**Six-axis robot arm for 500 kg**

**Who needs it**
- Foundries, press shops and vehicle plants that move castings, dies and body assemblies too heavy for common robots.
- We sell about 150 a year through dealers who build the cells. They install and service the arm with ordinary workshop tools.

**What it must do**
- Carry 500 kg at 2.52 m reach, from the vertical axis to the wrist centre.
- Work in front, overhead and over its own back.
- Turn loads whose centre of gravity lies up to 200 mm ahead of the tool face and 200 mm off its axis.
- Swing a full 180° each way about the vertical axis.
- Reach 60°/s on the three main axes, 80°/s on the first two wrist axes and 110°/s on the last.
- Repeat a position within ±0.5 mm.
- Hold its load when power fails.

**Limits**
- Mass: 2,500 kg at most, without cabinet.
- The turning body and its drives, arm excluded, stay within 1.0 m of the vertical axis, so that fences can stand close.

**Fits to**
- Tools to ISO 9409-1-200-6-M16.
- Floor anchors M24.
- Fork trucks with tines of 150 x 60 mm, and a crane.
- A separate control cabinet, three-phase 400 V, plugged in at one place.

**Duty and surroundings**
- Two shifts for four years, 16,000 h.
- Hall at 5 to 40 °C, with dust and splashes. Drives and gearing sealed to IP54.
- The arm's own cables must not hang outside along its upper links, where loads catch them.

**Cost**
- Works cost of €45,000 at most, without cabinet.

## Design

**What half a tonne asks at full stretch**

The links set the reach: 400 mm from the vertical axis A1 to the shoulder A2, 1,070 mm to the elbow A3, then 1,040 mm along and 185 mm up to the wrist centre. The tool face is 305 mm further.

With the arm 75° forward and the forearm stretched out, the load hangs 2.39 m in front of A2. That is 4.9 kN x 2.39 m = 11.7 kN m before any link is counted. At A3 I estimate 9 kN m with the forearm's own weight. At the wrist, the offset load has a lever of √(505² + 200²) = 543 mm, or 2.7 kN m.

**Balancing the shoulder without a counterweight**

An unaided A2 motor would spend its rated torque on the payload alone. A counterweight giving 15 kN m at a 1 m lever would weigh 1.5 t and break the mass limit.

So an oil cylinder, with a nitrogen accumulator as its tail, pulls on the arm's foot. Its 80 mm bore less the 45 mm rod leaves 3,436 mm². At 234 bar that is 80 kN, and on a lever of 187 mm it gives 15 kN m with the arm full forward. It lies between the turret's cheeks, and its tail stays within about 0.85 m of A1. I allow for 332 bar, or 114 kN, in a fast stroke at 40 °C.

**An arm that stands beside its forearm**

The forearm must fold down to 20° from the lower arm and also reach over the back. A lower arm in the centre plane would be in its way. This one bows to the right: near the elbow its inner face is 192 mm from the centre plane, while the forearm's bell has a radius of 148 mm. It is a hollow box with 18 mm walls.

Its forked foot is carried on both sides, by the A2 reducer on the left and a spherical roller bearing on the right. The balancer's pull therefore doesn't twist the reducer alone. The rear wall thickens onto the rod's lugs. I estimate 120 MPa there under hard braking, still to be tested.

**Wrist motors behind the elbow**

Three 19 kg motors at the wrist would be simpler. Moving them from 0.4 m behind the elbow to 1.04 m in front adds 57 kg x 9.81 x 1.44 m = 0.8 kN m. A3 would then need 9.8 kN m, or 11.0 with an offset load. Its reducer bears 9.7 and must grow in any case, but only for 10.2 with the motors behind.

They stay behind the elbow and drive through three concentric shafts. Splines at the wrist let it plug on, and mitre gears turn the A5 and A6 drives toward their joints. The price is coupling: A4 also turns A5 and A6, and A5 turns A6, so the controller must compensate.

**Six axes from two motor sizes**

Each motor drives a spur stage and then a cycloidal reducer whose own bearings carry the joint. The spur stage leaves the A1 and A3 centres free for cables. All gears come before the reducer, so their play hardly counts: 0.08 mm at the A2 gear's 57.5 mm radius, divided by 122, moves the tool by 0.03 mm.

Rated and peak torque at the joint, in kN m, taking the lower of motor and reducer:

- A1: 10.5 and 25.8. The payload's 500 x 2.8² = 3,900 kg m² alone could gain speed at 6.6 rad/s².
- A2: 11.9 and 22.5, against an estimated 8 in front and 11.9 over the back.
- A3: 9.7 and 17.5, against 9.
- A4: 3.3 and 7.5; A5: 3.2 and 7.4. Both face 2.7 from the offset load, plus the wrist's own weight.
- A6: 1.9 and 3.5, against 4.9 x 0.2 = 1.0.

A3's motor is stronger than its reducer can use. The cost aim decides this: A1 to A3 share one motor, A4 to A6 another, and A2 and A3 share pinion and gear.

**A full half turn each way**

A fixed stop 52 mm wide and a dog 49 mm wide, meeting at 347 mm radius, would use up 17° and leave about ±172°. Instead the dog pushes a swinging lever, which meets one of two pins at 181.6°. At A1's peak torque the lever takes 97 kN. In a crash it bends and is replaced.

**Cast iron bodies, hard teeth**

The bodies are ductile iron. Weldments would need many shaped plates, and would still need stress relief and machining. Forearm, wrist body and smaller castings come from split patterns with 1° to 1.5° of draft. Base, turret, lower arm, elbow housing and wrist yoke have no flat parting, so they are poured in printed sand cores. Machined faces carry 4 mm of stock.

Gears are 16MnCr5, hobbed and case-hardened, with flanks ground afterwards because they run at up to 15 m/s. Shafts are turned from 42CrMo4. Flat pieces, such as tie bars, covers and the aluminium motor plate, are laser-cut and then machined.

Motors, reducers, mitre gears, bearings, seals, cylinder and accumulator are bought. The reducers are made to order, which ties us to their supplier.

**Cables, grease and dust**

Twelve motor cables enter at one rear panel and rise through a sleeve on A1. Eight go on through the hollow lower arm and a 47 mm tube on A3, as a 38 mm bundle held by rubber grips. None crosses the wrist. Tool lines start from three couplings on the elbow.

Gear rooms are closed by lip seals, O-rings and liquid gasket, and have 18 grease plugs. A cell behind its own lid keeps the encoders counting while the cabinet is off.

**Building it and getting back in**

1. The turret, with the A1 reducer under it, goes onto the base.
2. The arm and balancer are lowered in together. The A2 reducer and three pivot pins follow, and only then are the reducer's screws tightened, so that the arm settles in line.
3. The elbow is hung on with the forearm and A4 tube in place. The inner shafts slide in from behind.
4. The wrist plugs on, then yoke, covers and tool flange.

Motors come off from outside with their pinions. Their brakes go with them, so A2 and A3 need locks that hold the arm both ways, with or without its balancer. Their seats and strength have to be worked out; until then, changing these two motors is missed as a workshop job. Before a wrist motor is taken off, the tool must be, and the wrist must hang straight down. Jacking threads draw the pivot pins, once the balancer's oil is let off. Reamed seats at each joint take a gauge for mastering.

**Check against the brief**

- 500 kg, with the load at the tool face: not shown. In front A2 needs 8 of its 11.9 kN m, but A3's estimated 9 comes within a tenth of its 9.7. Over the back A2 has no margin. Both need the stronger drives named under offset loads, and then a test.
- Reach 2.52 m: missed by 30 mm. The links add up to 2,526 mm, but the 75° forward limit leaves 2,490 mm. The shoulder and balancer must move 35 mm forward, for 2,525 mm, and the turret's walls and stops have to be worked out anew round them.
- Front, overhead and back: met in range, with A2 55° back and A3 120° up.
- Offset loads: met by the wrist axes. A5 has 0.5 kN m left for the wrist's own weight. That would hold 167 kg at the tool face, and yoke, A6 reducer and flange weigh less. Missed at full stretch, where the offset adds 1.2 kN m: A3 needs 10.2 against 9.7, and A2 over the back 13.1 against 11.9. Both need stronger reducers, A2's at 139:1, and the motor that A1 to A3 share must give 60 N m. A2 then has 60 x 291 x 0.85 = 14,800 N m and 62°/s. The size of reducers and motor, and the seats round them, have to be worked out with their suppliers.
- ±180°: met, with the stop at 181.6°.
- Speeds: met by the gearing, with 80, 70 (62 at 139:1), 72, 90, 90 and 131°/s from A1 to A6. Under full load to be tested: lifting 8 kN m at 60°/s takes 9.9 kW from A2's 8.6 kW motor. The shared motor must also be chosen by its short-time power: over the back, 13.1 kN m takes 16 kW. So must the one that A4 to A6 share: 2.7 kN m at 80°/s takes 4.5 kW from A5's 4.2 kW motor.
- ±0.5 mm: to be tested.
- Power failure: met by calculation. A2's brake holds 90 N m x 255 = 23 kN m, and A3's 22, against 13.1 and 10.2 with an offset load; the small brakes hold at least 4 kN m, against 2.7 and the wrist's own weight.
- 2,500 kg: met on estimate as drawn, at 2,250 kg. Not shown with the stronger reducers and motors and the cable guard, whose mass has to be added.
- 1.0 m swing: met, at about 0.85 m.
- Tool face: met. Its rim is the standard's 250 mm; one of 240, only just wider than the wrist's nose, would fall 10 mm short.
- Anchors: met, with eight 26 mm holes.
- Forks: met. The pockets clear 168 mm by about 78 mm under the bosses of the four lifting eyes.
- Crane: missed. With the arm facing forward, the A2 motor stands right above the left front eye, so the turret must be turned and the slings spread to pass it. The arm must be shipped so turned, with a spreader frame. The angle and the frame's size have to be worked out.
- 400 V, one plug-in place: met, by two 690 V sockets on the rear panel.
- Service with workshop tools: missed for the A2 and A3 motors, until the locks that hold the arm are worked out.
- 16,000 h: to be tested. If the mean load stays at 70% of the reducers' 6,000 h rating, they last 6,000 x (1/0.7)^(10/3) = 19,700 h. Always at full stretch, A3 would bear 93% of its rating and last under 8,000 h, so the mean load of the buyers' work cycles has to be worked out.
- 5 to 40 °C: to be tested. The balancer's 332 bar would come within 18 bar of a 350 bar cylinder's limit. So the cylinder is rated 400 bar, like the accumulator, whose bursting disc opens at 380. At 5 °C the nitrogen pulls 5% less than at 20 °C, which A2's stronger drive must make up.
- IP54: to be tested.
- Cables inside the upper links: met as far as the elbow. Missed behind it, where short tails run outside to the motors. A guard must cover them; its shape and fixing have to be worked out round the motors' plugs.
- €45,000: not costed. Two motor sizes, the shared gear pair and laser-cut plates serve it. The sum has to be worked out for 150 a year, with prices for the reducers and the printed sand cores.

**Open points**

The model that follows lacks these changes:

- Holding up release: arm locks, spreader frame, shoulder, A1 to A3 motors, choice of the A4 to A6 motors, A2 and A3 reducers, cable guard.

design.py (build123d, millimetres) builds the pieces and their assembly, and ends with product, the parts list, where each made piece names the folder of its shop programs. Its other words: bodies: what moves as one, the first standing still; joins: how the copies of a body hold; joints: a tree, each at 0 in the pose drawn; stops: copies that meet at the end of a range; loops: pins that close a linkage; couples: gears, screws, belts and cables; followers: pushed along until they touch; cables: drawn only; order: each copy with the way it comes from, and how far; show: about six seconds of the product at work; stands: false if it is held, hung or bolted down; mounted: what a wall, door or bench holds; pushed: stays until it is moved on; carries: the load of its use; yearly: how many are made in a year; spec: the ratings, loads, sizes and flows of such a product; drives: what moves each axis; tools: tool points with their payload. Part 1 of 5:

FILE: design.py
"""Six-axis arm for 500 kg at 2.52 m reach. +x is its rear, +y its right side."""

import functools
import math
from dataclasses import dataclass, replace

from build123d import *


UP, DOWN, LEFT, RIGHT, FRONT, REAR = (0, 0, 1), (0, 0, -1), (0, -1, 0), (0, 1, 0), (-1, 0, 0), (1, 0, 0)
ON = (Align.CENTER, Align.CENTER, Align.MIN)
CUT = Mode.SUBTRACT

# ---------------------------------------------------------------- axes and pose
A2_X, A2_Z = -400, 830
ARM_LENGTH = 1070
FORE_OFFSET, FORE_LENGTH, FLANGE_REACH = 185, 1040, 305
LEAN, RISE = 19, 19.5  # the lower arm leans back, the forearm rises
RANGES = {"A1": (-180, 180), "A2": (-75 - LEAN, 55 - LEAN), "A3": (-70, 120), "A4": (-350, 350), "A5": (-120, 120), "A6": (-360, 360)}

# ---------------------------------------------------------------- shop sizes
STOCK = 4  # on the machined faces of castings
LEAD, EDGE = 1, 0.5  # lead-in of seats; chamfer of turned edges
CORED = 50  # larger seats are cored
DRAFT, PRINT = 1.5, 50  # degrees on the split patterns; length of their cores' prints
PITCH = {3: 0.5, 4: 0.7, 5: 0.8, 6: 1, 8: 1.25, 10: 1.5, 12: 1.75, 16: 2, 20: 2.5, 24: 3}
CLEARANCE = {3: 3.4, 4: 4.5, 5: 5.5, 6: 6.6, 8: 9, 10: 11, 12: 13.5, 16: 17.5, 20: 22}
HEAD = {3: 5.5, 4: 7, 5: 8.5, 6: 10, 8: 13, 10: 16, 12: 18, 16: 24, 20: 30}  # ISO 4762
SOCKET = {3: 2.5, 4: 3, 5: 4, 6: 5, 8: 6, 10: 8, 12: 10, 16: 14, 20: 17}
KEYS = {6: (6, 3.5, 2.8), 8: (7, 4, 3.3), 10: (8, 5, 3.3), 12: (8, 5, 3.3)}  # DIN 6885 width: height, depth in shaft, in hub
BACKLASH, TIGHT, PLAY = 0.04, 0.012, 0.04  # of each gear's teeth; of a shaft over its bearings and hubs; of the reducers' pilots
TAPER = math.tan(math.radians(20))  # of the lead-ins for lip seals and splines
CORD, GLAND_DEPTH, GLAND_WIDTH = 3, 2.3, 4  # O-rings are squeezed 23%, and fill 77% of their grooves


def plane(origin, way):
    """The plane through origin that faces way."""
    return Plane(origin, RIGHT if abs(way[0]) > 0.9 else REAR, way)


def place(frame, origin, way, turn=0):
    """Where a round piece stands: at origin of a link's frame, its z along way, turned about it."""
    return frame * plane(origin, way).location * Rot(0, 0, turn)


def polar(radius, angle):
    return radius * math.cos(math.radians(angle)), radius * math.sin(math.radians(angle))


def ring(pcd, count, start=0):
    return [polar(pcd / 2, start + 360 * k / count) for k in range(count)]


def grid(half_x, half_y):
    return [(half_x, half_y), (-half_x, half_y), (-half_x, -half_y), (half_x, -half_y)]


def shrunk(d):
    """The P7 bore of a hub that is warmed and shrunk on a shaft of d."""
    return d - (0.02 if d <= 30 else 0.03)


# ---------------------------------------------------------------- machined features
@dataclass(frozen=True)
class Pad:
    """A face milled flat over a circle of diameter d; cast metal stands no more than `over` above it."""
    at: tuple
    way: tuple
    d: float
    name: str
    over: float = STOCK + 1

    def section(self):
        return [(0, 0), (self.d / 2, 0), (self.d / 2, self.over), (0, self.over)]


@dataclass(frozen=True)
class BackFace:
    """The far side of a flange, faced between two diameters by a disc cutter that comes from `way` and goes round its rim."""
    at: tuple
    way: tuple
    inner: float
    outer: float
    name: str

    def section(self):
        return [(self.inner / 2, -STOCK - 1), (self.outer / 2, -STOCK - 1), (self.outer / 2, 0), (self.inner / 2, 0)]


@dataclass(frozen=True)
class Seat:
    """A bore with a flat floor and a lead-in. Its mouth is at `at`; cast metal may stand `over` it."""
    at: tuple
    way: tuple
    d: float
    depth: float
    name: str
    over: float = 0

    def section(self):
        r = self.d / 2
        mouth = [(r, self.over)] if self.over else [(r, -LEAD), (r + LEAD, 0)]
        return [(0, -self.depth), (r, -self.depth), *mouth, (0, self.over)]

    def core(self):
        r = self.d / 2 - STOCK
        return [(0, STOCK - self.depth), (r, STOCK - self.depth), (r, STOCK + self.over + 1), (0, STOCK + self.over + 1)]


@dataclass(frozen=True)
class Spigot:
    """A pilot of diameter d that stands `high` on a face of diameter `face`."""
    at: tuple
    way: tuple
    d: float
    high: float
    face: float
    name: str

    def section(self):
        r, top = self.d / 2, self.high + STOCK + 1
        return [(0, self.high), (r - LEAD, self.high), (r, self.high - LEAD), (r, 0), (self.face / 2, 0), (self.face / 2, top), (0, top)]


@dataclass(frozen=True)
class Holes:
    """Drilled, reamed or tapped holes. sink: diameter and depth of a counterbore; cone: diameter of a countersink; fine: pitch, if not coarse;
    jig: made in a jig, with a twist drill and a reamer that goes to the bottom."""
    at: list
    way: tuple
    d: float
    depth: float
    name: str
    kind: str = "drill"
    through: bool = True
    sink: tuple = None
    cone: float = None
    over: float = 0
    fine: float = None
    jig: bool = False

    @property
    def pitch(self):
        return self.fine or PITCH.get(self.d, 0)

    @property
    def drill(self):
        return {"tap": self.d - self.pitch, "ream": self.d - 0.3, "drill": self.d}[self.kind]

    @property
    def drilled(self):
        """How deep the drill's full diameter goes."""
        return self.depth + (0 if self.through else {"tap": 2 * self.pitch, "ream": 0 if self.jig else 0.6, "drill": 0}[self.kind])

    def section(self):
        r, core = self.d / 2, self.drill / 2
        floor = [(0, -self.depth), (r, -self.depth)]
        if not self.through:
            rim = [(core, -self.drilled), (core, -self.depth), (r, -self.depth)]
            floor = [(0, -self.drilled - core * math.tan(math.radians(31 if self.jig else 20))), *dict.fromkeys(rim)]
        mouth = [(r, self.over)]
        if self.sink:
            mouth = [(r, -self.sink[1]), (self.sink[0] / 2, -self.sink[1]), (self.sink[0] / 2, self.over)]
        if self.cone:
            mouth = [(r, r - self.cone / 2), (self.cone / 2, 0)]
        return [*floor, *mouth, (0, self.over)]


@dataclass(frozen=True)
class Gland:
    """The groove of an O-ring of that bore, at z on a piece's axis: in a face that looks along way, or round a pilot that points along it."""
    z: float
    way: tuple
    bore: float
    radial: bool = False

    @property
    def at(self):
        return 0, 0, self.z

    def section(self):
        middle = (self.bore + CORD) / 2
        inner, outer = (self.bore / 2 + 0.2, middle + CORD) if self.radial else (middle - GLAND_WIDTH / 2, middle + GLAND_WIDTH / 2)
        low, high = (-GLAND_WIDTH / 2, GLAND_WIDTH / 2) if self.radial else (-GLAND_DEPTH, 0)
        return [(inner, low), (outer, low), (outer, high), (inner, high)]

    def ring_place(self, axis):
        return place(axis, self.at, self.way) * Pos(0, 0, 0 if self.radial else -GLAND_DEPTH / 2)


@dataclass(frozen=True)
class Screws:
    """A set of screws. Their heads bear on the plane `seat`, and they pass `grip` of metal before their thread."""
    d: int
    length: float
    grip: float
    seat: Location
    points: list
    body: str
    standard: str = "ISO4762"

    def places(self):
        return [self.seat * Pos(x, y) for x, y in self.points]

    def holes(self, frame, height, d, depth, name, **how):
        local = Plane(frame.inverse() * self.seat)
        tidy = lambda v: tuple(round(c, 6) + 0.0 for c in v)
        return Holes([tidy(local.from_local_coords((x, y, height))) for x, y in self.points], tidy(local.z_dir), d, depth, name, **how)

    def clear(self, frame, name, sunk=0, depth=None):
        """Their clearance holes in the piece at frame, with the heads `sunk`."""
        how = {"sink": (HEAD[self.d] + 2, sunk)} if sunk else {"cone": 2.24 * self.d} if self.standard == "ISO10642" else {}
        return self.holes(frame, sunk, CLEARANCE[self.d], sunk + (depth or self.grip), name, **how)

    def tapped(self, frame, name, through=None):
        """Their tapped holes in the piece at frame."""
        depth = through or self.length - self.grip + 2 * PITCH[self.d]
        return self.holes(frame, -self.grip, self.d, depth, name, kind="tap", through=bool(through))


def spun(section):
    """The solid of an (r, z) section."""
    with BuildPart() as part:
        with BuildSketch(Plane.XZ):
            with BuildLine():
                Polyline(*section, close=True)
            make_face()
        revolve(axis=Axis.Z)
    return part.part


def machine(features):
    """Cuts faces, seats and holes into the part being built."""
    for feature in features:
        tool = spun(feature.section())
        with Locations(*[plane(at, feature.way) for at in (feature.at if isinstance(feature, Holes) else [feature.at])]):
            add(tool, mode=CUT)


def core_out(features):
    """Cores the large seats of the casting being built, leaving their stock."""
    for seat in features:
        if isinstance(seat, Seat) and seat.d > CORED and seat.depth + seat.over > 2 * STOCK:
            core = spun(seat.core())
            with Locations(plane(seat.at, seat.way)):
                add(core, mode=CUT)


def boss(at, way, d, height, mode=Mode.ADD, top=None):
    """A round boss or core that starts at `at` and runs along way; top is its far diameter."""
    with Locations(plane(at, way)):
        if top:
            Cone(d / 2, top / 2, height, align=ON, mode=mode)
        else:
            Cylinder(d / 2, height, align=ON, mode=mode)


def block(xs, ys, zs, radius=0, mode=Mode.ADD):
    """A block between three pairs of limits, its edges rounded."""
    solid = Solid.make_box(xs[1] - xs[0], ys[1] - ys[0], zs[1] - zs[0], Plane((xs[0], ys[0], zs[0])))
    add(solid.fillet(radius, solid.edges()) if radius else solid, mode=mode)


def outline(on, corners, radius=0):
    """A polygon on a plane, its corners rounded."""
    with BuildSketch(on) as sketch:
        Polygon(*corners, align=None)
        if radius:
            fillet(sketch.vertices(), radius)
    return sketch.sketch


def drafted(sketch, length, both=False, mode=Mode.ADD):
    """Extrudes a sketch away from a pattern's parting; a hollow widens as it goes."""
    extrude(sketch, length, both=both, taper=DRAFT if mode is Mode.ADD else -DRAFT, mode=mode)


def pad(at, way, length, width, height, radius=3):
    """A drafted pad that starts at `at` and runs along way."""
    with BuildSketch(plane(at, way)) as sketch:
        RectangleRounded(length, width, radius)
    drafted(sketch.sketch, height)


def parted(at, way, pull, inner, outer):
    """Drafts a ring-shaped face that looks along way across a pattern's parting: it falls back 1 degree to both sides."""
    fall = outer * math.tan(math.radians(1))
    with BuildPart(mode=Mode.PRIVATE) as wedge:
        extrude(outline(Plane(at, way, Vector(way).cross(Vector(pull))), [(0, 0), (-fall, outer), (1, outer), (1, -outer), (-fall, -outer)]), outer, both=True)
        if inner:
            boss(Vector(at) - Vector(way) * STOCK, way, 2 * inner, 2 * STOCK, CUT)
    add(wedge.part, mode=CUT)


def curve(points, periodic=False):
    """A spline with even parameters, so that lofts join its points in order."""
    return Edge.make_spline([Vector(p) for p in points], periodic=periodic, parameters=list(range(len(points) + periodic)))


# ---------------------------------------------------------------- turned pieces and gears
@dataclass(frozen=True)
class Round:
    """A turned piece along z from `start`. outside, inside: (diameter, z where it ends); grooves, and reliefs in its bore: (diameter, z, width);
    tapers, and mouths of its bore: (z of an edge, length of its lead-in)."""
    start: float
    outside: list
    inside: list = None
    grooves: tuple = ()
    reliefs: tuple = ()
    tapers: tuple = ()
    mouths: tuple = ()

    @property
    def end(self):
        return self.outside[-1][1]

    def side(self, steps, way):
        """The (r, z) corners of the outside (way 1) or the bore (way -1), each free edge chamfered."""
        corners, z = [], self.start
        edges = {at: (TAPER * length, length) for at, length in (self.tapers if way > 0 else self.mouths)}
        for k, (d, to) in enumerate(steps):
            r, first, last = d / 2, edges.get(z, (EDGE, EDGE)), edges.get(to, (EDGE, EDGE))
            rise = [way * (d - steps[j][0]) / 2 if 0 <= j < len(steps) else 2 * EDGE for j in (k - 1, k + 1)]
            corners += [(r - way * first[0], z), (r, z + first[1])] if r > 7 and rise[0] > 1.5 * EDGE else [(r, z)]
            corners += [(r, to - last[1]), (r - way * last[0], to)] if r > 7 and rise[1] > 1.5 * EDGE else [(r, to)]
            z = to
        return corners

    def section(self):
        return self.side(self.outside, 1) + self.side(self.inside or [(0, self.end)], -1)[::-1]


def race(d, wide, start, end, gap=0):
    """Two steps of a reducer's carrier: its main bearings, as a collar; with a gap, their groove in its case."""
    return [(d, start - gap), (wide + 2 * gap, end + gap)]


def turned(piece):
    """Revolves a Round into the part being built, and cuts its grooves and reliefs."""
    add(spun(piece.section()))
    for d, z, width in piece.grooves:
        add(spun([(d / 2, z), (d, z), (d, z + width), (d / 2, z + width)]), mode=CUT)
    for d, z, width in piece.reliefs:
        boss((0, 0, z), UP, d, width, CUT)


@dataclass(frozen=True)
class Key:
    """A parallel key on the +x (side 1) or -x side of a shaft of diameter d, its middle at z."""
    d: float
    width: int
    length: float
    z: float
    side: int = 1

    @property
    def floor(self):
        return self.d / 2 - KEYS[self.width][1]

    @property
    def seat(self):
        return Plane((self.side * self.floor, 0, self.z), UP, (self.side, 0, 0))

    def solid(self):
        with BuildPart() as part:
            with BuildSketch(self.seat):
                SlotOverall(self.length, self.width)
            extrude(amount=KEYS[self.width][0])
        return part.part


def paired(key):
    return key, replace(key, side=-1)


@dataclass(frozen=True)
class Keyway:
    """A keyway broached on the +x side of a bore of diameter d; twin: and a second one opposite."""
    d: float
    width: int
    start: float
    end: float
    twin: bool = False

    @property
    def reach(self):
        return self.d / 2 + KEYS[self.width][2]


def broached(keyway):
    block((-keyway.reach * keyway.twin, keyway.reach), (-keyway.width / 2, keyway.width / 2), (keyway.start, keyway.end), mode=CUT)


@dataclass(frozen=True)
class Teeth:
    """Involute teeth of 20 degrees from z = start to end, one of them centred on +x."""
    module: float
    count: int
    start: float = 0
    end: float = 0

    @property
    def radius(self):
        return self.module * self.count / 2

    @property
    def tip(self):
        return self.module * (self.count + 2)

    def half(self, r, count):
        """Half a tooth's angle at that radius, without backlash."""
        pressure, involute = math.radians(20), lambda a: math.tan(a) - a
        base = self.module * count / 2 * math.cos(pressure)
        return math.degrees(math.pi / 2 / count + involute(pressure) - involute(math.acos(min(base / r, 1))))

    def flank(self, count=None):
        """(radius, half the tooth's angle) from the root to past the tip."""
        count = count or self.count
        pitch = self.module * count / 2
        return [(r, self.half(r, count) - math.degrees(BACKLASH / 2 / pitch)) for r in (pitch + self.module * 2.5 * (k / 6 - 0.5) for k in range(7))]


@dataclass(frozen=True)
class Splines(Teeth):
    """The teeth of a sliding involute spline, on its shaft or in its socket."""

    @property
    def bore(self):
        return self.module * (self.count - 1)

    @property
    def neck(self):
        """The shaft's diameter where the cutter runs out."""
        return math.floor(self.module * (self.count - 2.5) - 0.2)

    @property
    def relief(self):
        """The socket's diameter where the cutter runs out."""
        return math.ceil(self.tip + 1)

    def spaces(self):
        """The outline of the socket's spaces."""
        flank = [(r, self.half(r, self.count)) for r in (self.bore / 2 - 0.1, self.radius, self.radius + self.module / 2, self.tip / 2 + 0.2)]
        tooth = [(r, -half) for r, half in flank] + flank[::-1]
        return [polar(r, 360 * k / self.count + angle) for k in range(self.count) for r, angle in tooth]


def slotted(splines):
    """Cuts a socket's spaces into the part being built."""
    extrude(outline(Plane.XY.offset(splines.start), splines.spaces()), splines.end - splines.start, dir=UP, mode=CUT)


def hobbed(teeth):
    """Cuts the tooth gaps into the part being built."""
    step, flank = 360 / teeth.count, teeth.flank()
    with BuildSketch() as gap:
        with BuildLine():
            near = Spline(*[polar(r, half) for r, half in flank])
            far = Spline(*[polar(r, step - half) for r, half in flank])
            Line(near @ 0, far @ 0)
            Line(near @ 1, far @ 1)
        make_face()
    cutter = Solid.extrude(Pos(0, 0, teeth.start) * gap.face(), (0, 0, teeth.end - teeth.start))
    add([Rot(0, 0, k * step) * cutter for k in range(teeth.count)], mode=CUT)


def meshed(wheel, teeth, mate, mate_teeth, contact):
    """The place `mate`, turned about its z until its teeth fall into those of the wheel, which it meets at `contact`."""
    def bearing(at):
        local = Plane(at).to_local_coords(contact)
        return math.degrees(math.atan2(local.Y, local.X))
    sense = -1 if Plane(wheel).z_dir.dot(Plane(mate).z_dir) < -0.5 else 1
    return mate * Rot(0, 0, (bearing(mate) + (sense * teeth.count * bearing(wheel) - 180) / mate_teeth.count) % (360 / mate_teeth.count))


# ---------------------------------------------------------------- frames of the links
GROUND = Location()
SHOULDER = Pos(A2_X, 0, A2_Z)
ARM = SHOULDER * Rot(0, LEAN, 0)
ARM_TOP = ARM * Pos(0, 0, ARM_LENGTH)
ELBOW = ARM_TOP * Rot(0, RISE - LEAN, 0)
FORE = ELBOW * Pos(0, 0, FORE_OFFSET)
WRIST = FORE * Pos(-FORE_LENGTH, 0, 0)
ORIGIN = (0, 0, 0)


# ---------------------------------------------------------------- servo motors
@dataclass(frozen=True)
class Servo:
    """Flange face on z = 0, shaft toward +z. Its two angled plugs stand `rise` off its +x side, `back` from its end."""
    side: float
    length: float
    flange: float
    pilot: float
    pcd: float
    screw: int
    shaft: float
    shoulder: float
    tip: float
    key: int
    end_screw: int
    rise: float
    back: float
    gland: Gland


BIG = Servo(180, 430, 20, 114.3, 200, 12, 35, 13, 79, 10, 12, 28, 42, Gland(0, UP, 118))
SMALL = Servo(140, 335, 14, 110, 145, 8, 28, 24, 92, 8, 10, 40, 36, Gland(0, UP, 114))
CAP_LENGTH, BRAKE_LENGTH, PLUG_LENGTH = 55, 50, 62

# ---------------------------------------------------------------- gearing
# The teeth run at up to 15 m/s: after hardening their flanks go out to be ground to ISO 1328 grade 6. The shop has no gear grinder, and hobs them to size
SWING_PINION_TEETH, CENTRE_TEETH = Teeth(2.5, 38, 85, 120), Teeth(2.5, 114, 0, 31)
ARM_PINION_TEETH, INPUT_TEETH = Teeth(2.5, 22, 85, 120), Teeth(2.5, 46, 0, 32)
END_PINION_TEETH, MID_PINION_TEETH, SHAFT_TEETH = Teeth(2, 28, 0, 20), Teeth(2, 28, 25, 45), Teeth(2, 74, 0, 20)
A6_PINION_TEETH, A6_TEETH = Teeth(2, 38, 0, 20), Teeth(2, 64, 0, 20)
TRANSFER_TEETH = Teeth(3, 45, 4, 26)
BIG_MITRE, SMALL_MITRE = Teeth(3, 32, 36.5, 61), Teeth(3, 18, 17, 37)  # front and back face, from the cones' apex
BIG_BORE, SMALL_BORE = 55, 20
SHIM = 1  # behind each mitre gear; it is chosen in steps of 0.05 to set the mesh
BIG_SEAT, SMALL_SEAT = BIG_MITRE.end + SHIM, SMALL_MITRE.end + SHIM
BIG_NOSE, SMALL_NOSE = BIG_MITRE.start - 4.5, SMALL_MITRE.start - 3  # where their shafts end, past a circlip
BIG_CLIP, SMALL_CLIP = (52, BIG_MITRE.start - 2.15, 2.15), (19, SMALL_MITRE.start - 1.3, 1.3)  # grooves for DIN 471 55 and 20
REDUCTION = {"A1": 75, "A2": 122, "A3": 118, "A4": 75, "A5": 75, "A6": 81}
SWING_CENTRES = SWING_PINION_TEETH.radius + CENTRE_TEETH.radius
ARM_CENTRES = ARM_PINION_TEETH.radius + INPUT_TEETH.radius
WRIST_CENTRES = END_PINION_TEETH.radius + SHAFT_TEETH.radius
TRANSFER_X = -2 * TRANSFER_TEETH.radius

PINION_LENGTH, PINION_BORE = 120, 70
PINION_INSIDE = [(BIG.shaft, PINION_BORE), (13.5, PINION_LENGTH - 13), (20, PINION_LENGTH)]
SWING_PINION = Round(0, [(54, SWING_PINION_TEETH.start), (SWING_PINION_TEETH.tip, PINION_LENGTH)], PINION_INSIDE)
ARM_PINION = Round(0, [(48, ARM_PINION_TEETH.start), (ARM_PINION_TEETH.tip, PINION_LENGTH)], PINION_INSIDE, [(47, PINION_BORE, ARM_PINION_TEETH.start - PINION_BORE)])
PINION_KEYWAY, RUN_OUT_D = Keyway(BIG.shaft, BIG.key, 0, 52), 12
CENTRE_GEAR = Round(0, [(CENTRE_TEETH.tip, CENTRE_TEETH.end)], [(150, 3), (106, CENTRE_TEETH.end)])
INPUT_GEAR = Round(0, [(INPUT_TEETH.tip, INPUT_TEETH.end)], [(shrunk(75), INPUT_TEETH.end)])
INPUT_KEYWAY = Keyway(75, 12, 0, INPUT_TEETH.end)
SLEEVE_LENGTH = 70
END_PINION = Round(0, [(END_PINION_TEETH.tip, END_PINION_TEETH.end), (42, SLEEVE_LENGTH)], [(SMALL.shaft, SLEEVE_LENGTH)])
A6_PINION = Round(0, [(A6_PINION_TEETH.tip, A6_PINION_TEETH.end), (42, SLEEVE_LENGTH)], [(SMALL.shaft, SLEEVE_LENGTH)])
MID_PINION = Round(0, [(42, MID_PINION_TEETH.start), (MID_PINION_TEETH.tip, MID_PINION_TEETH.end), (42, SLEEVE_LENGTH)], [(SMALL.shaft, SLEEVE_LENGTH)])
SLEEVE_KEYWAY = Keyway(SMALL.shaft, SMALL.key, 0, SLEEVE_LENGTH)
# The shrink fits of these gears, the input gears and the mitre gears carry twice their motor's peak torque or more by friction; their keys only secure them.
A4_GEAR = Round(-8, [(82, 0), (SHAFT_TEETH.tip, 20)], [(shrunk(70), 16), (88, 20)])
A5_GEAR = Round(-3, [(50, -2), (64, 0), (SHAFT_TEETH.tip, 20)], [(shrunk(45), 20)])
A6_GEAR = Round(-1, [(25, 0), (A6_TEETH.tip, 20), (33, 24)], [(shrunk(20), 24)])
TRANSFER_GEAR = Round(0, [(33, TRANSFER_TEETH.start), (TRANSFER_TEETH.tip, TRANSFER_TEETH.end), (44, 44)], [(shrunk(25), 44)])
A4_KEYWAY, A5_KEYWAY = Keyway(70, 8, A4_GEAR.start, A4_GEAR.end), Keyway(45, 8, A5_GEAR.start, A5_GEAR.end)
A6_KEYWAY, TRANSFER_KEYWAY = Keyway(20, 6, A6_GEAR.start, A6_GEAR.end, True), Keyway(25, 8, 0, TRANSFER_GEAR.end)

# ---------------------------------------------------------------- base and A1
FOOT_X, FOOT_Y, FOOT_HIGH = 345, 275, 44
PLINTH_HALF, PLINTH_TOP, RELIEF = 183, 188, 8
COLUMN_D, COLUMN_TOP, DECK_UNDER = 476, 252, 212
BOX_X, BOX_DEPTH, BOX_HALF, BOX_HIGH, BOX_Z, TUNNEL_ROOF = 545, 52, 130, 241, 126.5, 228
# The stop is met at 181.6 degrees. A1's peak torque then puts 97 kN on the lever's tip: 240 MPa in the lever, 150 kN on a stop pin and 240 MPa in the dog's shear bushes.
# In a crash the lever bends round a stop pin, takes 4 kJ while the brakes take the rest, and is renewed.
LEVER_X, LEVER_Z, LEVER_THICK, LEVER_LENGTH, LEVER_HUB, LEVER_TIP, LEVER_SWING = 478, 282, 20, 150, 44, 22, 30
LEVER_JOURNAL, LEVER_SHANK, STOP_PIN_D, STOP_SLEEVE_D, STOP_PIN_ALONG, PIN_SUNK = 40, 36, 40, 52, 70, 50
DOG_BUSH = (13, 22, 28)  # DIN 179: bore, outside and length; half of it lies in the dog and half in the A1 case
BUSH_ROOM = 0.2  # each bush is pressed into the dog, and slides into a seat of the case that is this much wider
PIN_OVERSIZE = {8: 0.015, 20: 0.04, 40: 0.06}  # of driven pins, by their diameter
LEVER_TAPER = math.degrees(math.asin((LEVER_HUB - LEVER_TIP) / LEVER_LENGTH))
STOP_PIN_AT = Vector(-STOP_PIN_ALONG, LEVER_HUB + STOP_SLEEVE_D / 2).rotate(Axis.Z, LEVER_TAPER - LEVER_SWING)
LEVER_STOPS = [(STOP_PIN_AT.X, side * STOP_PIN_AT.Y) for side in (1, -1)]
POCKET_X, POCKET_LENGTH, POCKET_LUG, EYE_Y, EYE_Z, EYE_BOSS = 305, 80, 40, 187, 208, 38
# A pocket bears on an upstand of its foot, 60 above its screws: 10 kN on its eye pulls each screw with 17 kN
POCKET_SCREW_Z, UPSTAND_TOP = 24, 88
POCKET_SPOT_FACE = 3  # the lug's face is drafted, so the screws' heads bear on spot faces
BASE_EARTH_AT = (436, 0, 199)
A1_CASE_Z, BOSS_Z, TURRET_Z, TURRET_DECK, TURRET_FLANGE = 257, 340, 407, 497, 24
A1_PCD, A1_BOSSES, A1_PILOT, A1_SPIGOT, PILOT_DEPTH = 580, 24, 420, 500, 6
A1_SEAT_Z = COLUMN_TOP - PILOT_DEPTH
CENTRE_GEAR_Z, SLEEVE_D = 422, 100
A1_MOTOR_ANGLE, A1_MOTOR_Z = -68, 553
A1_MOTOR_AT = (*polar(SWING_CENTRES, A1_MOTOR_ANGLE), A1_MOTOR_Z)
RACES = {"A1": (456, 290, 385), "A2": (352, -19.8, 14), "A3": (322, 185, 260), "A4": (230, -705, -662), "A5": (198, -193, -106), "A6": (170, -235, -200)}
A1_CASE = Round(A1_CASE_Z, [(516, BOSS_Z), (596, TURRET_Z), (A1_SPIGOT - PLAY, TURRET_Z + 5)], [(460, A1_CASE_Z + 15), *race(A1_PILOT + 0.2, *RACES["A1"], 0.1), (A1_PILOT + 0.2, TURRET_Z + 5)])
A1_CARRIER = Round(A1_SEAT_Z, [*race(A1_PILOT - PLAY, *RACES["A1"]), (A1_PILOT - PLAY, 400)], [(150.2, 330), (170.2, 350), (150.2, 400)])
A1_INPUT = Round(280, [(150, 330.1), (170, 349.9), (150, CENTRE_GEAR_Z + 3)], [(108, CENTRE_GEAR_Z + 3)])
SLEEVE_SEAL_Z = 472  # its seat is bored from below, in one set-up with the A1 pilot
SLEEVE_TRACK = (SLEEVE_SEAL_Z - 6, TURRET_DECK + 18)  # hardened and ground for the lip seal
CABLE_SLEEVE = Round(DECK_UNDER, [(SLEEVE_D + 0.09, A1_SEAT_Z), (112, A1_SEAT_Z + 8), (SLEEVE_D + 1, SLEEVE_TRACK[0]), (SLEEVE_D, SLEEVE_TRACK[1])], [(88, SLEEVE_TRACK[1])], tapers=[(SLEEVE_TRACK[1], 8)])
LEVER_PIN = Round(-PIN_SUNK, [(LEVER_SHANK + 0.06, 0), (LEVER_JOURNAL - 0.1, LEVER_THICK + 1), (70, LEVER_THICK + 10), (36, LEVER_THICK + 34)])

# ---------------------------------------------------------------- turret, A2 and balancer
DRUM_D, DRUM_Y, DRUM_BACK = 460, -124, 28
A2_MOTOR_ANGLE, A2_MOTOR_Y = -45, -190
A2_MOTOR_XZ = polar(ARM_CENTRES, A2_MOTOR_ANGLE)
GEAR_FROM_MOTOR, REDUCER_FROM_MOTOR = 99, 138
A2_BODY, A2_FLANGE, A2_CASE_Y, A2_CHAMBER, A2_PILOT, FOOT_Y0 = 372, 420, -152, 250, 300, 42
A2_CASE = Round(A2_CASE_Y, [(A2_FLANGE, DRUM_Y), (A2_BODY - PLAY, -70), (A2_BODY - 2, 36)], [*race(A2_CHAMBER, *RACES["A2"], 0.1), (A2_PILOT + 0.2, 24), (332, 36)])
ARM_INPUT = Round(-7, [(75 + TIGHT, INPUT_TEETH.end), (84, INPUT_TEETH.end + 7), (89.8, 70.1), (104, 87.9), (89.8, 128)], [(58, 128)], [(72, -2.65, 2.65)])


def input_bore(motor_y, end):
    """The bore of an A2 or A3 carrier, with the groove that locates its input."""
    return [(90, motor_y + GEAR_FROM_MOTOR + 70), (104.2, motor_y + GEAR_FROM_MOTOR + 88), (90, end)]


A2_CARRIER = Round(A2_MOTOR_Y + REDUCER_FROM_MOTOR, [*race(A2_CHAMBER - 0.2, *RACES["A2"]), (A2_PILOT - PLAY, FOOT_Y0 + PILOT_DEPTH)], input_bore(A2_MOTOR_Y, FOOT_Y0 + PILOT_DEPTH))
COVER_D, COVER_Y, COVER_PARTING = 296, -168, A2_CASE_Y - 2
HUB_Y, PIN_GRIP, PIN_CAP_D, PIN_CAP, PIN_D, PIN_BEARING = 388, 32, 116, 12, 60, 28
# The balancer pulls with 53 kN (155 bar) at its dead centre and 80 kN (234 bar) with the arm full forward, where it carries 15 kN m of A2's 22.4.
# A fast stroke at 40 C raises that to BALANCER_PULL and BALANCER_BAR.
BALANCER_Y, TRUNNION_X, TRUNNION_Z, BLOCK_HALF, ROD_LEVER = 235, 472, 682, 62, 190
DEAD_LEAN, BALANCER_PULL, BALANCER_BAR = 13, 114000, 332  # the arm's lean at the dead centre; N
ROD_PIN_XZ = polar(ROD_LEVER, DEAD_LEAN - math.degrees(math.atan2(A2_Z - TRUNNION_Z, TRUNNION_X - A2_X)))
ROD_RUN = (ARM * Pos(ROD_PIN_XZ[0], 0, ROD_PIN_XZ[1])).position - (TRUNNION_X, 0, TRUNNION_Z)
BALANCER_TILT, ROD_EYE_X = math.degrees(math.atan2(ROD_RUN.Z, -ROD_RUN.X)), -ROD_RUN.length
BALANCER = Pos(TRUNNION_X, BALANCER_Y, TRUNNION_Z) * Rot(0, BALANCER_TILT, 0)
BLOCK_X, BALANCER_HEAD_X, BAR_Z, BAR_THICK, BAR_WIDTH = (-75, 58), (-575, -505), 72, 20, 100
BARREL_D, BARREL_SEAT, ROD_D, EYE_WIDTH, STROKE, TAIL_D, TAIL_END = 112, 12, 45, 46, 260, 128, 320
NIPPLE_D, NIPPLE_LENGTH, PORT_D = 25, 20, 14  # the barrel plugs into the block, so that it stays tight as the tie bars stretch
BAR_DOWEL_D, BAR_DOWELS = 20, (-546, -4)  # they carry the pull; the screws only hold the bars down
# The load stands still on the inner rings of the three pivot bearings, so their pins slide into them (50 f6, with mounting paste), and only the outer rings are tight.
PIVOT_PIN = Round(-PIN_GRIP - PIN_BEARING, [(49.97, -PIN_GRIP), (PIN_D - 0.02, 0), (PIN_CAP_D - 1, PIN_CAP)])
LUG_Y, ROD_PIN_D = (178, 209, 264, 320), 50
# A faced boss on the left lug backs the rod bearing's inner ring as the pin is pressed in. The eye goes in this far to the right, and then over the boss
ROD_BEARING_Y, ROD_BOSS_D, EYE_ASIDE = BALANCER_Y - 20, 60, 4
EYE_D, EYE_NECK, EYE_THREAD, EYE_STUD = 108, 70, 33, 45  # the rod's eye, on an M33 x 2 stud
ROD_PIN = Round(LUG_Y[0] - 8, [(ROD_PIN_D - 0.03, ROD_BEARING_Y + 1), (ROD_PIN_D + TIGHT, LUG_Y[2] + 9), (ROD_PIN_D + 0.04, LUG_Y[3]), (60, LUG_Y[3] + 8)], grooves=[(47, LUG_Y[0] - 3.65, 2.15)])
# Pressed to about half its height, A2's buffer takes 2.3 kJ and A3's pair 0.75 kJ: the payload's energy at full speed. The brakes take the links'.
A2_BUFFER, A3_BUFFER = (80, 40, 12), (40, 30, 10)  # diameter, height and thread
STOP_RADIUS, STOP_Y, LUG_ANGLES = 284, -12, (120, 76)  # the arm's stop lug, from the arm's rear
LUG_RADII, LUG_END_Y, LUG_FACE = (STOP_RADIUS - 38, STOP_RADIUS + 36), STOP_Y - A2_BUFFER[0] / 2, 4.5  # its struck walls are that many degrees thick
TURRET_STOPS = ((205, 1), (11, -1))  # angle of each buffer's seat about A2, and the way it faces
ELBOW_STOPS, ELBOW_STOP_RADIUS, ELBOW_STOP_YS, TOP_LUG_ANGLES = ((108, -1), (92, 1)), 247, (176, 220), ((198, 186), (-37, -49))

# The turret's bowl: its outline at each height, from the front left round the right side to the rear.
BOWL = [
    (409, [(-375, -160), (-375, 40), (-345, 190), (-240, 275), (-60, 305), (115, 285), (240, 215), (285, 60)]),
    (440, [(-462, -160), (-462, 70), (-435, 265), (-300, 352), (-60, 358), (145, 324), (292, 245), (345, 60)]),
    (500, [(-522, -160), (-520, 110), (-492, 335), (-360, 408), (-60, 402), (175, 355), (340, 275), (400, 60)]),
    (600, [(-548, -160), (-540, 140), (-508, 385), (-400, 440), (-60, 427), (230, 382), (500, 326), (600, 60)]),
    (720, [(-548, -160), (-535, 150), (-502, 400), (-410, 447), (-60, 430), (250, 380), (560, 326), (700, 60)]),
    (830, [(-548, -160), (-530, 150), (-496, 402), (-410, 445), (-60, 424), (250, 376), (560, 326), (700, 60)]),
    (950, [(-548, -160), (-525, 150), (-490, 395), (-410, 432), (-60, 412), (250, 368), (560, 322), (700, 60)]),
]
CHEEK_TOP = [(-508, 770), (-502, 825), (-486, 875), (-450, 912), (-395, 922), (-325, 895), (-230, 850), (-100, 815), (100, 788), (300, 772), (440, 757), (510, 740), (543, 682), (510, 622), (450, 606), (395, 595), (343, 553), (308, 490), (285, 400)]
TROUGH = [(-700, 390, 548), (-540, 392, 534), (-400, 393, 510), (-200, 388, 500), (0, 372, 500), (200, 338, 520), (350, 310, 545), (470, 301, 555), (620, 301, 555)]  # x, right wall, floor
SCOOP = [(650, 710, -12), (618, 742, 10), (585, 768, 18), (558, 762, 19), (540, 740, 18), (524, 723, 17), (512, 710, 16), (508, 700, 15), (511, 694, 13), (522, 691, 11), (547, 689, 8), (585, 686, 4), (612, 680, -6)]  # bottom, top, depth
SCOOP_X, SCOOP_STEP = -385, 55
WALL = [(-622, 790), (-582, 640), (-538, 525), (-490, 452), (-400, 409), (-105, 409), (-105, 690), (-176, 850)]
WALL_ROOM = [(-568, 668), (-520, 535), (-477, 467), (-396, 436), (-335, 436), (-335, 520), (-125, 520), (-125, 686), (-164, 792), (-184, 792), (-194, 747), (-230, 687), (-289, 638), (-361, 611), (-439, 611), (-511, 638), (-550, 668)]
HORN_ROOM = [(-6, -34), (-6, -52), (-76, -118), (-76, -85), (-52, -34)]  # behind each buffer's seat, outward and along its axis
FLOOR_ROOM = [
    (436, [(-430, -96), (-430, 70), (-405, 245), (-285, 322), (-60, 326), (135, 294), (258, 226), (266, 135), (0, 135), (-200, -96)]),
    (482, [(-478, -96), (-478, 100), (-450, 295), (-328, 366), (-60, 364), (155, 322), (280, 245), (296, 135), (0, 135), (-200, -96)]),
]
# The left trunnion pillar carries half the balancer's pull: each corner of its outline, and the radius that rounds it
PILLAR = [((70, 470), 8), ((230, 425), 8), ((300, 425), 8), ((378, 490), 40), ((392, 604), 80), ((500, 622), 4), ((430, 716), 4)]
PILLAR_THICK, PILLAR_BOSS = 56, 71
FACET = [(-560, 600), (-514, 600), (-501, 622), (-493, 830), (-502, 880), (-560, 880)]  # the flat on the right cheek's front edge

# ---------------------------------------------------------------- lower arm and A3
ARM_SIDE = [(-232, -20), (-256, 120), (-273, 300), (-277, 480), (-268, 710), (-250, 880), (-218, 1040), (-172, 1150), (-100, 1222), (0, 1252), (95, 1226), (160, 1158), (181, 1060), (140, 925), (99, 810), (66, 630), (62, 480), (85, 315), (122, 200), (150, 90), (140, -20), (60, -75), (-60, -72), (-170, -62)]
ARM_FACES = [(-150, 84, 352), (100, 84, 352), (200, 94, 358), (290, 122, 380), (370, 152, 410), (470, 178, 432), (600, 189, 440), (800, 192, 440), (1050, 192, 440), (1350, 192, 440)]  # z, left, right
ARM_CHAMFER, ARM_WALL, FORK_Y, FORK_ROUND = 22, 18, (165, 290), 9
HAUNCH, HAUNCH_WIDTH, HAUNCH_ROUND, ARCH_TOP = [(112, 40), (208, 40), (119, 180)], 118, 12, 92  # over the lugs of the rod
FOOT_D, FOOT_Y1 = 430, 112
ARM_PADS = [(-118, 445, 767), (-135, 443, 548), (-107, 408, 338)]
DISH_D, DISH_Y, DISH_COVER_D, DISH_COVER = 300, 404, 284, 6
DISH_LOBE = (-48, ARM_LENGTH - 88)
A3_FACE_Y, A3_SEAT_Y, A3_WEB_Y, A3_BODY, A3_PILOT, A3_DRUM_D = 182, 300, 325, 340, 300, 444
A3_MOTOR_ANGLE, A3_MOTOR_Y = -70, 30
A3_MOTOR_XZ = polar(ARM_CENTRES, A3_MOTOR_ANGLE)
A3_CASE = Round(A3_MOTOR_Y + REDUCER_FROM_MOTOR, [(A3_BODY - PLAY, A3_FACE_Y), (404, A3_FACE_Y + 28), (A3_BODY, 285)], [*race(A3_PILOT + 0.2, *RACES["A3"], 0.1), (A3_PILOT + 0.2, 273), (326, 285)])
A3_CARRIER = Round(A3_CASE.start, [*race(A3_PILOT - PLAY, *RACES["A3"]), (A3_PILOT - PLAY, A3_SEAT_Y)], input_bore(A3_MOTOR_Y, A3_SEAT_Y))
A3_ROOM_Y, TUBE_D = 118, 55
ELBOW_TRACK = (A3_SEAT_Y - 20, A3_SEAT_Y + 5)  # hardened and ground for the lip seal
ELBOW_TUBE = Round(A3_ROOM_Y - 12, [(TUBE_D + 0.08, A3_ROOM_Y), (64, A3_ROOM_Y + 3), (TUBE_D + 1, ELBOW_TRACK[0]), (TUBE_D, ELBOW_TRACK[1])], [(47, ELBOW_TRACK[1])], tapers=[(ELBOW_TRACK[1], 6)])

# ---------------------------------------------------------------- elbow, forearm and A4; x along the forearm
BARREL_OUT, NOSE_X, NOSE_PILOT, PLATE_X, PLATE_THICK = 294, -225, 180, 214, 20
BLOCK_FRONT, BLOCK_REAR, BLOCK_LEFT, BAND_D, SOCKET_Z = -208, -50, -150, 302, -35
FORE_FLANGE, FORE_FLANGE_D, WASHER = 36, 272, (13, 24, 2.5)
CABLE_ROOM = [(-30, -30), (30, -30), (80, 1), (132, 1), (156, -16), (240, -16), (240, 40), (135, 50), (50, 50), (-30, 30)]
MOTOR_SPREAD = WRIST_CENTRES / math.sqrt(2)
WRIST_MOTORS = {"A4": (MOTOR_SPREAD, -MOTOR_SPREAD), "A5": (-MOTOR_SPREAD, -MOTOR_SPREAD), "A6": (-MOTOR_SPREAD, MOTOR_SPREAD)}
GEAR_X = {"A4": 140, "A5": 165, "A6": 190}
BARREL_BOSSES, NECK_BOSSES, NECK_BOSS_Z = (-153, 98), (-365, -461), 119
NECK_D, BELL_D, BELL_X, A4_SEAT_X, A4_PILOT, A4_FACE_X, A4_SPIGOT = 196, 296, -695, -626, 200, -745, 204
A4_CASE = Round(A4_FACE_X - 4, [(A4_SPIGOT - PLAY, A4_FACE_X), (260, -640)], [(190, A4_FACE_X + 1), (90.2, -738), *race(A4_PILOT + 0.2, *RACES["A4"], 0.1), (A4_PILOT + 0.2, -652), (230, -640)])
A4_CARRIER = Round(-737, [*race(A4_PILOT - PLAY, *RACES["A4"]), (A4_PILOT - PLAY, A4_SEAT_X)], [(90.2, -715), (104.2, -700), (90.2, -638), (105, A4_SEAT_X)])
A4_BEARING_X, A4_BOSS_X, TUBE_SEAL_X = 112, 132, 92
# Each of the three shafts runs in a bearing at both ends, and plugs into its socket with tapered splines, which bear 13 MPa at most
A4_SPLINES, A5_SPLINES, A6_SPLINES = Splines(1, 68, -672, -646), Splines(1, 47, -797, -767), Splines(1, 22, -765, -741)
A5_FRONT_X, A5_REAR_X, A6_FRONT_X, A6_REAR_X = -743, 155, -728, 182  # where their bearings begin
A4_SOCKET, TUBE_GLAND = replace(A4_SPLINES, end=-634), Gland(-624, DOWN, 70, True)
A4_INPUT = Round(A5_FRONT_X, [(90, -714.9), (104, -700.1), (90, -642), (85, -616)], [(65 - TIGHT, A5_FRONT_X + 7), (56, -678), (A4_SOCKET.bore, A4_SOCKET.end), (75, -616)],
                 reliefs=[(A4_SOCKET.relief, -678, 6)], mouths=[(A4_SOCKET.end, 4), (-616, 3)])
TUBE_TRACK_D, TUBE_TRACK = 75, (TUBE_SEAL_X - 6, TUBE_SEAL_X + 15)  # hardened and ground for the lip seal
# A shrunk gear closes the bearing seat under it by this much. The seat is bored that much larger, and is TIGHT on its ring once the gear is on
CLOSURE = {"A4 tube": 0.025, "A5 tube": 0.022, "A5 stub": 0.017}
A4_TUBE = Round(A4_SPLINES.start, [(A4_SPLINES.tip, -632), (74.96, -614), (76, TUBE_TRACK[0]), (TUBE_TRACK_D, TUBE_TRACK[1]), (70 + TIGHT, 162)], [(56, A5_REAR_X), (58 - TIGHT + CLOSURE["A4 tube"], 162)],
                [(67, A4_BEARING_X - 2.65, 2.65), (67, 156, 2.65), (A4_SPLINES.neck, A4_SPLINES.end, 14), (TUBE_GLAND.bore + 0.4, TUBE_GLAND.z - GLAND_WIDTH / 2, GLAND_WIDTH)],
                tapers=[(A4_SPLINES.start, 5), (TUBE_TRACK[1], 6)])
A5_TUBE = Round(A5_SPLINES.start, [(A5_SPLINES.tip, -755), (49.98, A5_FRONT_X + 10), (52, A5_REAR_X), (45 + TIGHT, A6_REAR_X + 7)],
                [(38, A6_FRONT_X), (37 - TIGHT, A6_FRONT_X + 7), (30, A6_REAR_X), (32 - TIGHT + CLOSURE["A5 tube"], A6_REAR_X + 7)], [(42.5, 185, 1.85), (A5_SPLINES.neck, A5_SPLINES.end, 12)], tapers=[(A5_SPLINES.start, 5)])
A6_SHAFT = Round(A6_SPLINES.start, [(A6_SPLINES.tip, -729), (24.98, A6_FRONT_X + 9), (26, A6_REAR_X), (20 + TIGHT, PLATE_X - 0.5), (17 + TIGHT, 230)],
                 grooves=[(16.2, PLATE_X + 12, 1.1), (A6_SPLINES.neck, A6_SPLINES.end, 12)], tapers=[(A6_SPLINES.start, 5)])
A4_KEY, A5_KEY, A6_KEYS = Key(70, 8, 22, 144), Key(45, 8, 22, 173.5), paired(Key(20, 6, 18, 201))

# ---------------------------------------------------------------- wrist, A5 and A6; about the wrist centre
WRIST_FACE_X, WRIST_FLANGE_X = A4_FACE_X + FORE_LENGTH, 270
HEAD_LEFT, HEAD_RIGHT, HEAD_D, A5_PILOT, MITRE_BORE = -80, 72, 176, 166, 104
EAR_D, EAR_Y, TILT_COVER_Y, TILT_CAP_D = 294, (-190, -84), -243, 236
CASE_Y, CASE_FLOOR, GEAR_COVER, CASE_R = (76, 160), 104, 15, 86
# A lip seal outside the right ear's bearing keeps the transfer gears' grease. Its track is hardened and ground, and passes freely through that bearing
EAR_BEARING_Y = CASE_FLOOR - 18
EAR_TRACK_D, EAR_TRACK, EAR_SEAL_D = 94.9, (CASE_Y[0] + 1, EAR_BEARING_Y), 115
YOKE_NOSE_X, YOKE_NOSE_D, A6_BODY = -240, 236, 186
NOSE_SLOPE = ((-181, YOKE_NOSE_D / 2 + 4), (-94, 25))
A5_FLANGE_Y = (-188, -160)
EAR_BORE, EAR_BORE_DEPTH, YOKE_WALL = 215, 84, 8
A5_CASE = Round(-226, [(212, A5_FLANGE_Y[0]), (256, A5_FLANGE_Y[1]), (EAR_BORE - PLAY, -86)], [(60.2, -216), *race(176.2, *RACES["A5"], 0.1), (176.2, -96), (200, -86)])
A5_CARRIER = Round(-208, [*race(176, *RACES["A5"]), (176, -82), (A5_PILOT - PLAY, HEAD_LEFT + 4)], [(60.2, -140), (74.2, -125), (60.2, HEAD_LEFT + 4)])
A5_INPUT = Round(-224, [(60, -139.9), (74, -125.1), (60, -BIG_SEAT), (BIG_BORE + TIGHT, -BIG_NOSE)], grooves=[(BIG_CLIP[0], -BIG_MITRE.start, BIG_CLIP[2])])
A6_FACE_X = -278
A6_CASE = Round(-255, [(222, YOKE_NOSE_X), (A6_BODY - PLAY, -188)], [(170, -247), *race(150.2, *RACES["A6"], 0.1), (150.2, -188)])
# The A6 carrier is bored through, so that an anvil backs the input shaft as its gear goes on. The tool flange closes it, on an O-ring.
A6_CARRIER = Round(A6_FACE_X, [(176 - PLAY, -256), *race(150, *RACES["A6"]), (150, -188)], [(50.2, -240), (62.2, -225), (50.2, -188)])
A6_INPUT = Round(-266, [(50, -239.9), (62, -225.1), (50, -186), (28, TRANSFER_X - SMALL_SEAT), (SMALL_BORE + TIGHT, TRANSFER_X - SMALL_NOSE)], grooves=[(SMALL_CLIP[0], TRANSFER_X - SMALL_MITRE.start, SMALL_CLIP[2])])

# The flange's holes, its 125 H7 pilot and its 250 rim are those of ISO 9409-1-200-6-M16.
TOOL_FLANGE = Round(-FLANGE_REACH, [(250, -243)], [(125, -295), (0, A6_FACE_X), (176, A6_FACE_X + 4), (226, -243)])
FLANGE_GROOVE = (140, 176, 12)  # inner and outer diameter, depth
PINION_SLEEVE = Round(64, [(101.5, 223), (101.9, WRIST_FACE_X - 12), (134, WRIST_FACE_X)], [(90 - TIGHT, BIG_SEAT + 18), (80, 245), (90 - TIGHT, WRIST_FACE_X)])
A5_SOCKET, A6_SOCKET = replace(A5_SPLINES, start=243, end=277), replace(A6_SPLINES, start=277, end=305)
# The first A6 mitre gear puts 1.7 kN on its needle bearing at rated torque and 3.8 kN at the motor's peak; the bearing is rated 21 kN.
A5_STUB = Round(BIG_NOSE, [(BIG_BORE + TIGHT, BIG_SEAT + 18), (62, 226), (65 + TIGHT, 258), (71, A5_SOCKET.end)],
                [(42, SMALL_SEAT), (37 - TIGHT + CLOSURE["A5 stub"], SMALL_SEAT + 23), (30, 228), (37 - TIGHT, 237), (A5_SOCKET.bore, A5_SOCKET.end)], [BIG_CLIP], [(A5_SOCKET.relief, 238, 5)], mouths=[(A5_SOCKET.end, 4)])
A6_STUB = Round(SMALL_NOSE, [(SMALL_BORE + TIGHT, SMALL_SEAT + 23), (24, 222), (25 + TIGHT, 235), (29, 262), (36, A6_SOCKET.end)], [(0, 271), (A6_SOCKET.bore, A6_SOCKET.end)],
                [SMALL_CLIP], [(A6_SOCKET.relief, 272, 5)], [(A6_SOCKET.end, 4)], [(A6_SOCKET.end, 4)])
BEARING_SLEEVE = Round(40, [(59.97, HEAD_RIGHT), (EAR_TRACK_D, EAR_BEARING_Y), (95 + TIGHT, CASE_FLOOR), (104, 108)], [(47 - TIGHT, 52), (42, 96), (47 - TIGHT, 108)],
                       tapers=[(HEAD_RIGHT, EAR_TRACK[0] - HEAD_RIGHT)])
CROSS_SHAFT = Round(SMALL_NOSE, [(SMALL_BORE + TIGHT, SMALL_SEAT), (30, 40), (25 + TIGHT, 156)], grooves=[(23.9, BEARING_SLEEVE.end + TRANSFER_GEAR.end, 1.3), SMALL_CLIP])
BIG_MITRE_KEY, SMALL_MITRE_KEYS, TRANSFER_KEY = Key(BIG_BORE, 8, 22, 49), paired(Key(SMALL_BORE, 6, 18, 27.5)), Key(25, 8, 40, 130)

# ---------------------------------------------------------------- harness
WRIST_AXES = tuple(WRIST_MOTORS)
# axis and plug (0 power, 1 encoder): the cable's diameter, and its lane in the bundle
LANES = {("A3", 0): (14, 0, 0), **{(axis, 0): (11, *polar(13.5, a)) for axis, a in zip(WRIST_AXES, (62, 0, -62))}, **{(axis, 1): (8, *polar(12, a)) for axis, a in zip(("A3", *WRIST_AXES), (160, 118, -160, -118))},
         **{(axis, plug): (d, *polar(27, a)) for axis, plug, d, a in (("A1", 0, 14, 250), ("A1", 1, 8, 215), ("A2", 0, 14, 310), ("A2", 1, 8, 280))}}
BEND, HARNESS_Z, GROMMET_X, TUNNEL_Z, TUNNEL_SIDE = 50, 110, 330, 104, 160
BIGHT_X, BIGHT_Z = (502, 434), 36  # each cable hangs in a bight behind its socket, so that the panel can be drawn off 80 for wiring
BUNDLE_D, WINDOW, GRIP_LENGTH, SQUEEZE = 38, (64, 49), 20, 2  # rubber grips hold the bundle in cast windows, which are that much smaller
TURRET_GRIP, ARM_GRIP, ELBOW_GRIP = (-254, 228, 550), (0, 366.5, ARM_LENGTH - 132), (118, 74, 25.5)

# ---------------------------------------------------------------- places of the drives
A1_AXIS = place(GROUND, ORIGIN, UP)
A2_AXIS, A2_OUT = place(SHOULDER, ORIGIN, RIGHT), place(ARM, ORIGIN, RIGHT)
A3_AXIS, A3_OUT = place(ELBOW, ORIGIN, RIGHT), place(ARM_TOP, ORIGIN, RIGHT)
A4_AXIS, A5_AXIS, A6_AXIS = place(FORE, ORIGIN, REAR), place(WRIST, ORIGIN, RIGHT), place(WRIST, ORIGIN, REAR)
TRANSFER_AXIS = place(WRIST, (TRANSFER_X, 0, 0), RIGHT)
BALANCER_AXIS = place(BALANCER, ORIGIN, REAR)
MOTORS = {
    "A1": place(GROUND, A1_MOTOR_AT, DOWN, 90 - A1_MOTOR_ANGLE),
    "A2": place(SHOULDER, (A2_MOTOR_XZ[0], A2_MOTOR_Y, A2_MOTOR_XZ[1]), RIGHT, -A2_MOTOR_ANGLE),
    "A3": place(ELBOW, (A3_MOTOR_XZ[0], A3_MOTOR_Y, A3_MOTOR_XZ[1]), RIGHT, 90),
    **{axis: place(FORE, (PLATE_X + PLATE_THICK, *at), FRONT, 90 if axis == "A4" else 180) for axis, at in WRIST_MOTORS.items()},
}
MOTOR_LINKS = {"A1": "turret", "A2": "turret", "A3": "elbow", **dict.fromkeys(WRIST_AXES, "elbow")}
POCKETS = [Pos(x, y) * Rot(0, 0, 0 if y > 0 else 180) for x, y in grid(POCKET_X, FOOT_Y)]
PANEL = place(GROUND, (BOX_X + BOX_DEPTH, 0, BOX_Z), REAR)
PANEL_THICK, PLUG_YZ, BOARD_Z, BOARD_SIZE, LID_SIZE, STANDOFF = 4, [(-42, 28), (42, 28)], -78, (120, 52), (156, 68), 12
BOARD_THICK, BACKUP_PLUG, CELL_HOLDER = 1.6, (-32, 14), (10, -10)
LID = PANEL * Pos(0, BOARD_Z, PANEL_THICK)  # the backup board comes out with it, through a window of the panel
BOARD = LID * Pos(0, 0, PANEL_THICK - STANDOFF) * Rot(0, 180, 0)
PIVOTS = [
    place(SHOULDER, (0, HUB_Y + PIN_GRIP, 0), RIGHT),
    place(GROUND, (TRUNNION_X, BALANCER_Y + BLOCK_HALF + PIN_GRIP, TRUNNION_Z), RIGHT),
    place(GROUND, (TRUNNION_X, BALANCER_Y - BLOCK_HALF - PIN_GRIP, TRUNNION_Z), LEFT),
]
TILT_STOP_AT, TILT_STOP_THICK = (190, 0, -76), 8
TILT_STOP = place(WRIST, TILT_STOP_AT, DOWN)
BARS = [BALANCER * Pos(0, 0, BAR_Z), BALANCER * Rot(180, 0, 0) * Pos(0, 0, BAR_Z)]


def motor_screws(axis, motor, length, body):
    return Screws(motor.screw, length, motor.flange, MOTORS[axis] * Pos(0, 0, -motor.flange) * Rot(180, 0, 0), ring(motor.pcd, 4, 45), body)


PLATE_POINTS = [(y + math.copysign(a, y), z + math.copysign(b, z)) for y, z in WRIST_MOTORS.values() for a, b in ((62, 30), (30, 62))] + [polar(130, 25), polar(130, 65)]
COVER_POINTS = [polar(79, a) for a in (-90, -30, 30, 90)] + [(TRANSFER_X - x, y) for x, y in (polar(79, a) for a in (-90, -30, 30, 90))] + [(TRANSFER_X / 2, 72), (TRANSFER_X / 2, -72)]
# All screws are of class 12.9 and set with thread lock. By friction alone each reducer's rings carry three times its rated torque.
SCREWS = {
    "Base screw": Screws(20, 60, A1_SEAT_Z - DECK_UNDER, place(GROUND, (0, 0, DECK_UNDER), DOWN), ring(350, 16), "base"),
    "Turret screw": Screws(16, 70, 48, place(GROUND, (0, 0, TURRET_Z - 48), DOWN), ring(A1_PCD, A1_BOSSES, 7.5), "turret"),
    "Dog screw": Screws(12, 60, 24, place(GROUND, (0, 0, BOSS_Z - 24), DOWN), [polar(279, angle) for angle in (165, 180, 195)], "turret"),
    "Centre gear screw": Screws(8, 40, 28, place(GROUND, (0, 0, CENTRE_GEAR_Z + CENTRE_TEETH.end), UP), ring(130, 8), "A1 input"),
    "Box screw": Screws(8, 40, 24, PANEL * Pos(0, 0, 24 - BOX_DEPTH), grid(92, 104), "base"),
    "Panel screw": Screws(8, 20, PANEL_THICK, PANEL * Pos(0, 0, PANEL_THICK), grid(116, 104), "base"),
    "Lid screw": Screws(4, 8, PANEL_THICK, LID * Pos(0, 0, PANEL_THICK), grid(70, 24), "base"),
    "Socket screw": Screws(4, 10, 5, PANEL * Pos(0, 0, PANEL_THICK + 5), [(y + a, z + b) for y, z in PLUG_YZ for a, b in grid(17.5, 65)], "base"),
    "Board screw": Screws(3, 6, BOARD_THICK, BOARD * Pos(0, 0, BOARD_THICK), grid(55, 21), "base"),
    **{f"Pocket {k + 1} screw": Screws(16, 70, POCKET_LUG, place(at, (0, POCKET_LUG, POCKET_SCREW_Z), RIGHT), [(-20, 0), (20, 0)], "base") for k, at in enumerate(POCKETS)},
    "A1 motor screw": motor_screws("A1", BIG, 40, "turret"),
    "A2 case screw": Screws(12, 35, 15, place(SHOULDER, (0, DRUM_Y - 15, 0), LEFT), ring(396, 20, 9), "turret"),
    "A2 carrier screw": Screws(16, 110, 83, place(ARM, (0, A2_CARRIER.end - 83, 0), LEFT), ring(210, 20), "lower arm"),
    "A2 cover screw": Screws(8, 20, 7, place(SHOULDER, (0, A2_CASE_Y - 7, 0), LEFT), ring(274, 6, A2_MOTOR_ANGLE + 30), "turret"),
    "A2 motor screw": motor_screws("A2", BIG, 40, "turret"),
    **{f"Pivot {k + 1} screw": Screws(8, 16, 3.5, at * Pos(0, 0, 3.5), ring(88, 4, 45), "turret") for k, at in enumerate(PIVOTS)},
    **{f"Bar {k + 1} screw": Screws(12, 25, 7, at * Pos(0, 0, 7), [(x, y) for x in (-560, -532, -52, 44) for y in (-36, 36)], "balancer") for k, at in enumerate(BARS)},
    "A3 case screw": Screws(16, 55, 28, place(ELBOW, (0, A3_FACE_Y + 28, 0), RIGHT), ring(376, 16), "elbow"),
    "A3 carrier screw": Screws(16, 50, A3_WEB_Y - A3_SEAT_Y, place(ARM_TOP, (0, A3_WEB_Y, 0), RIGHT), ring(210, 20), "lower arm"),
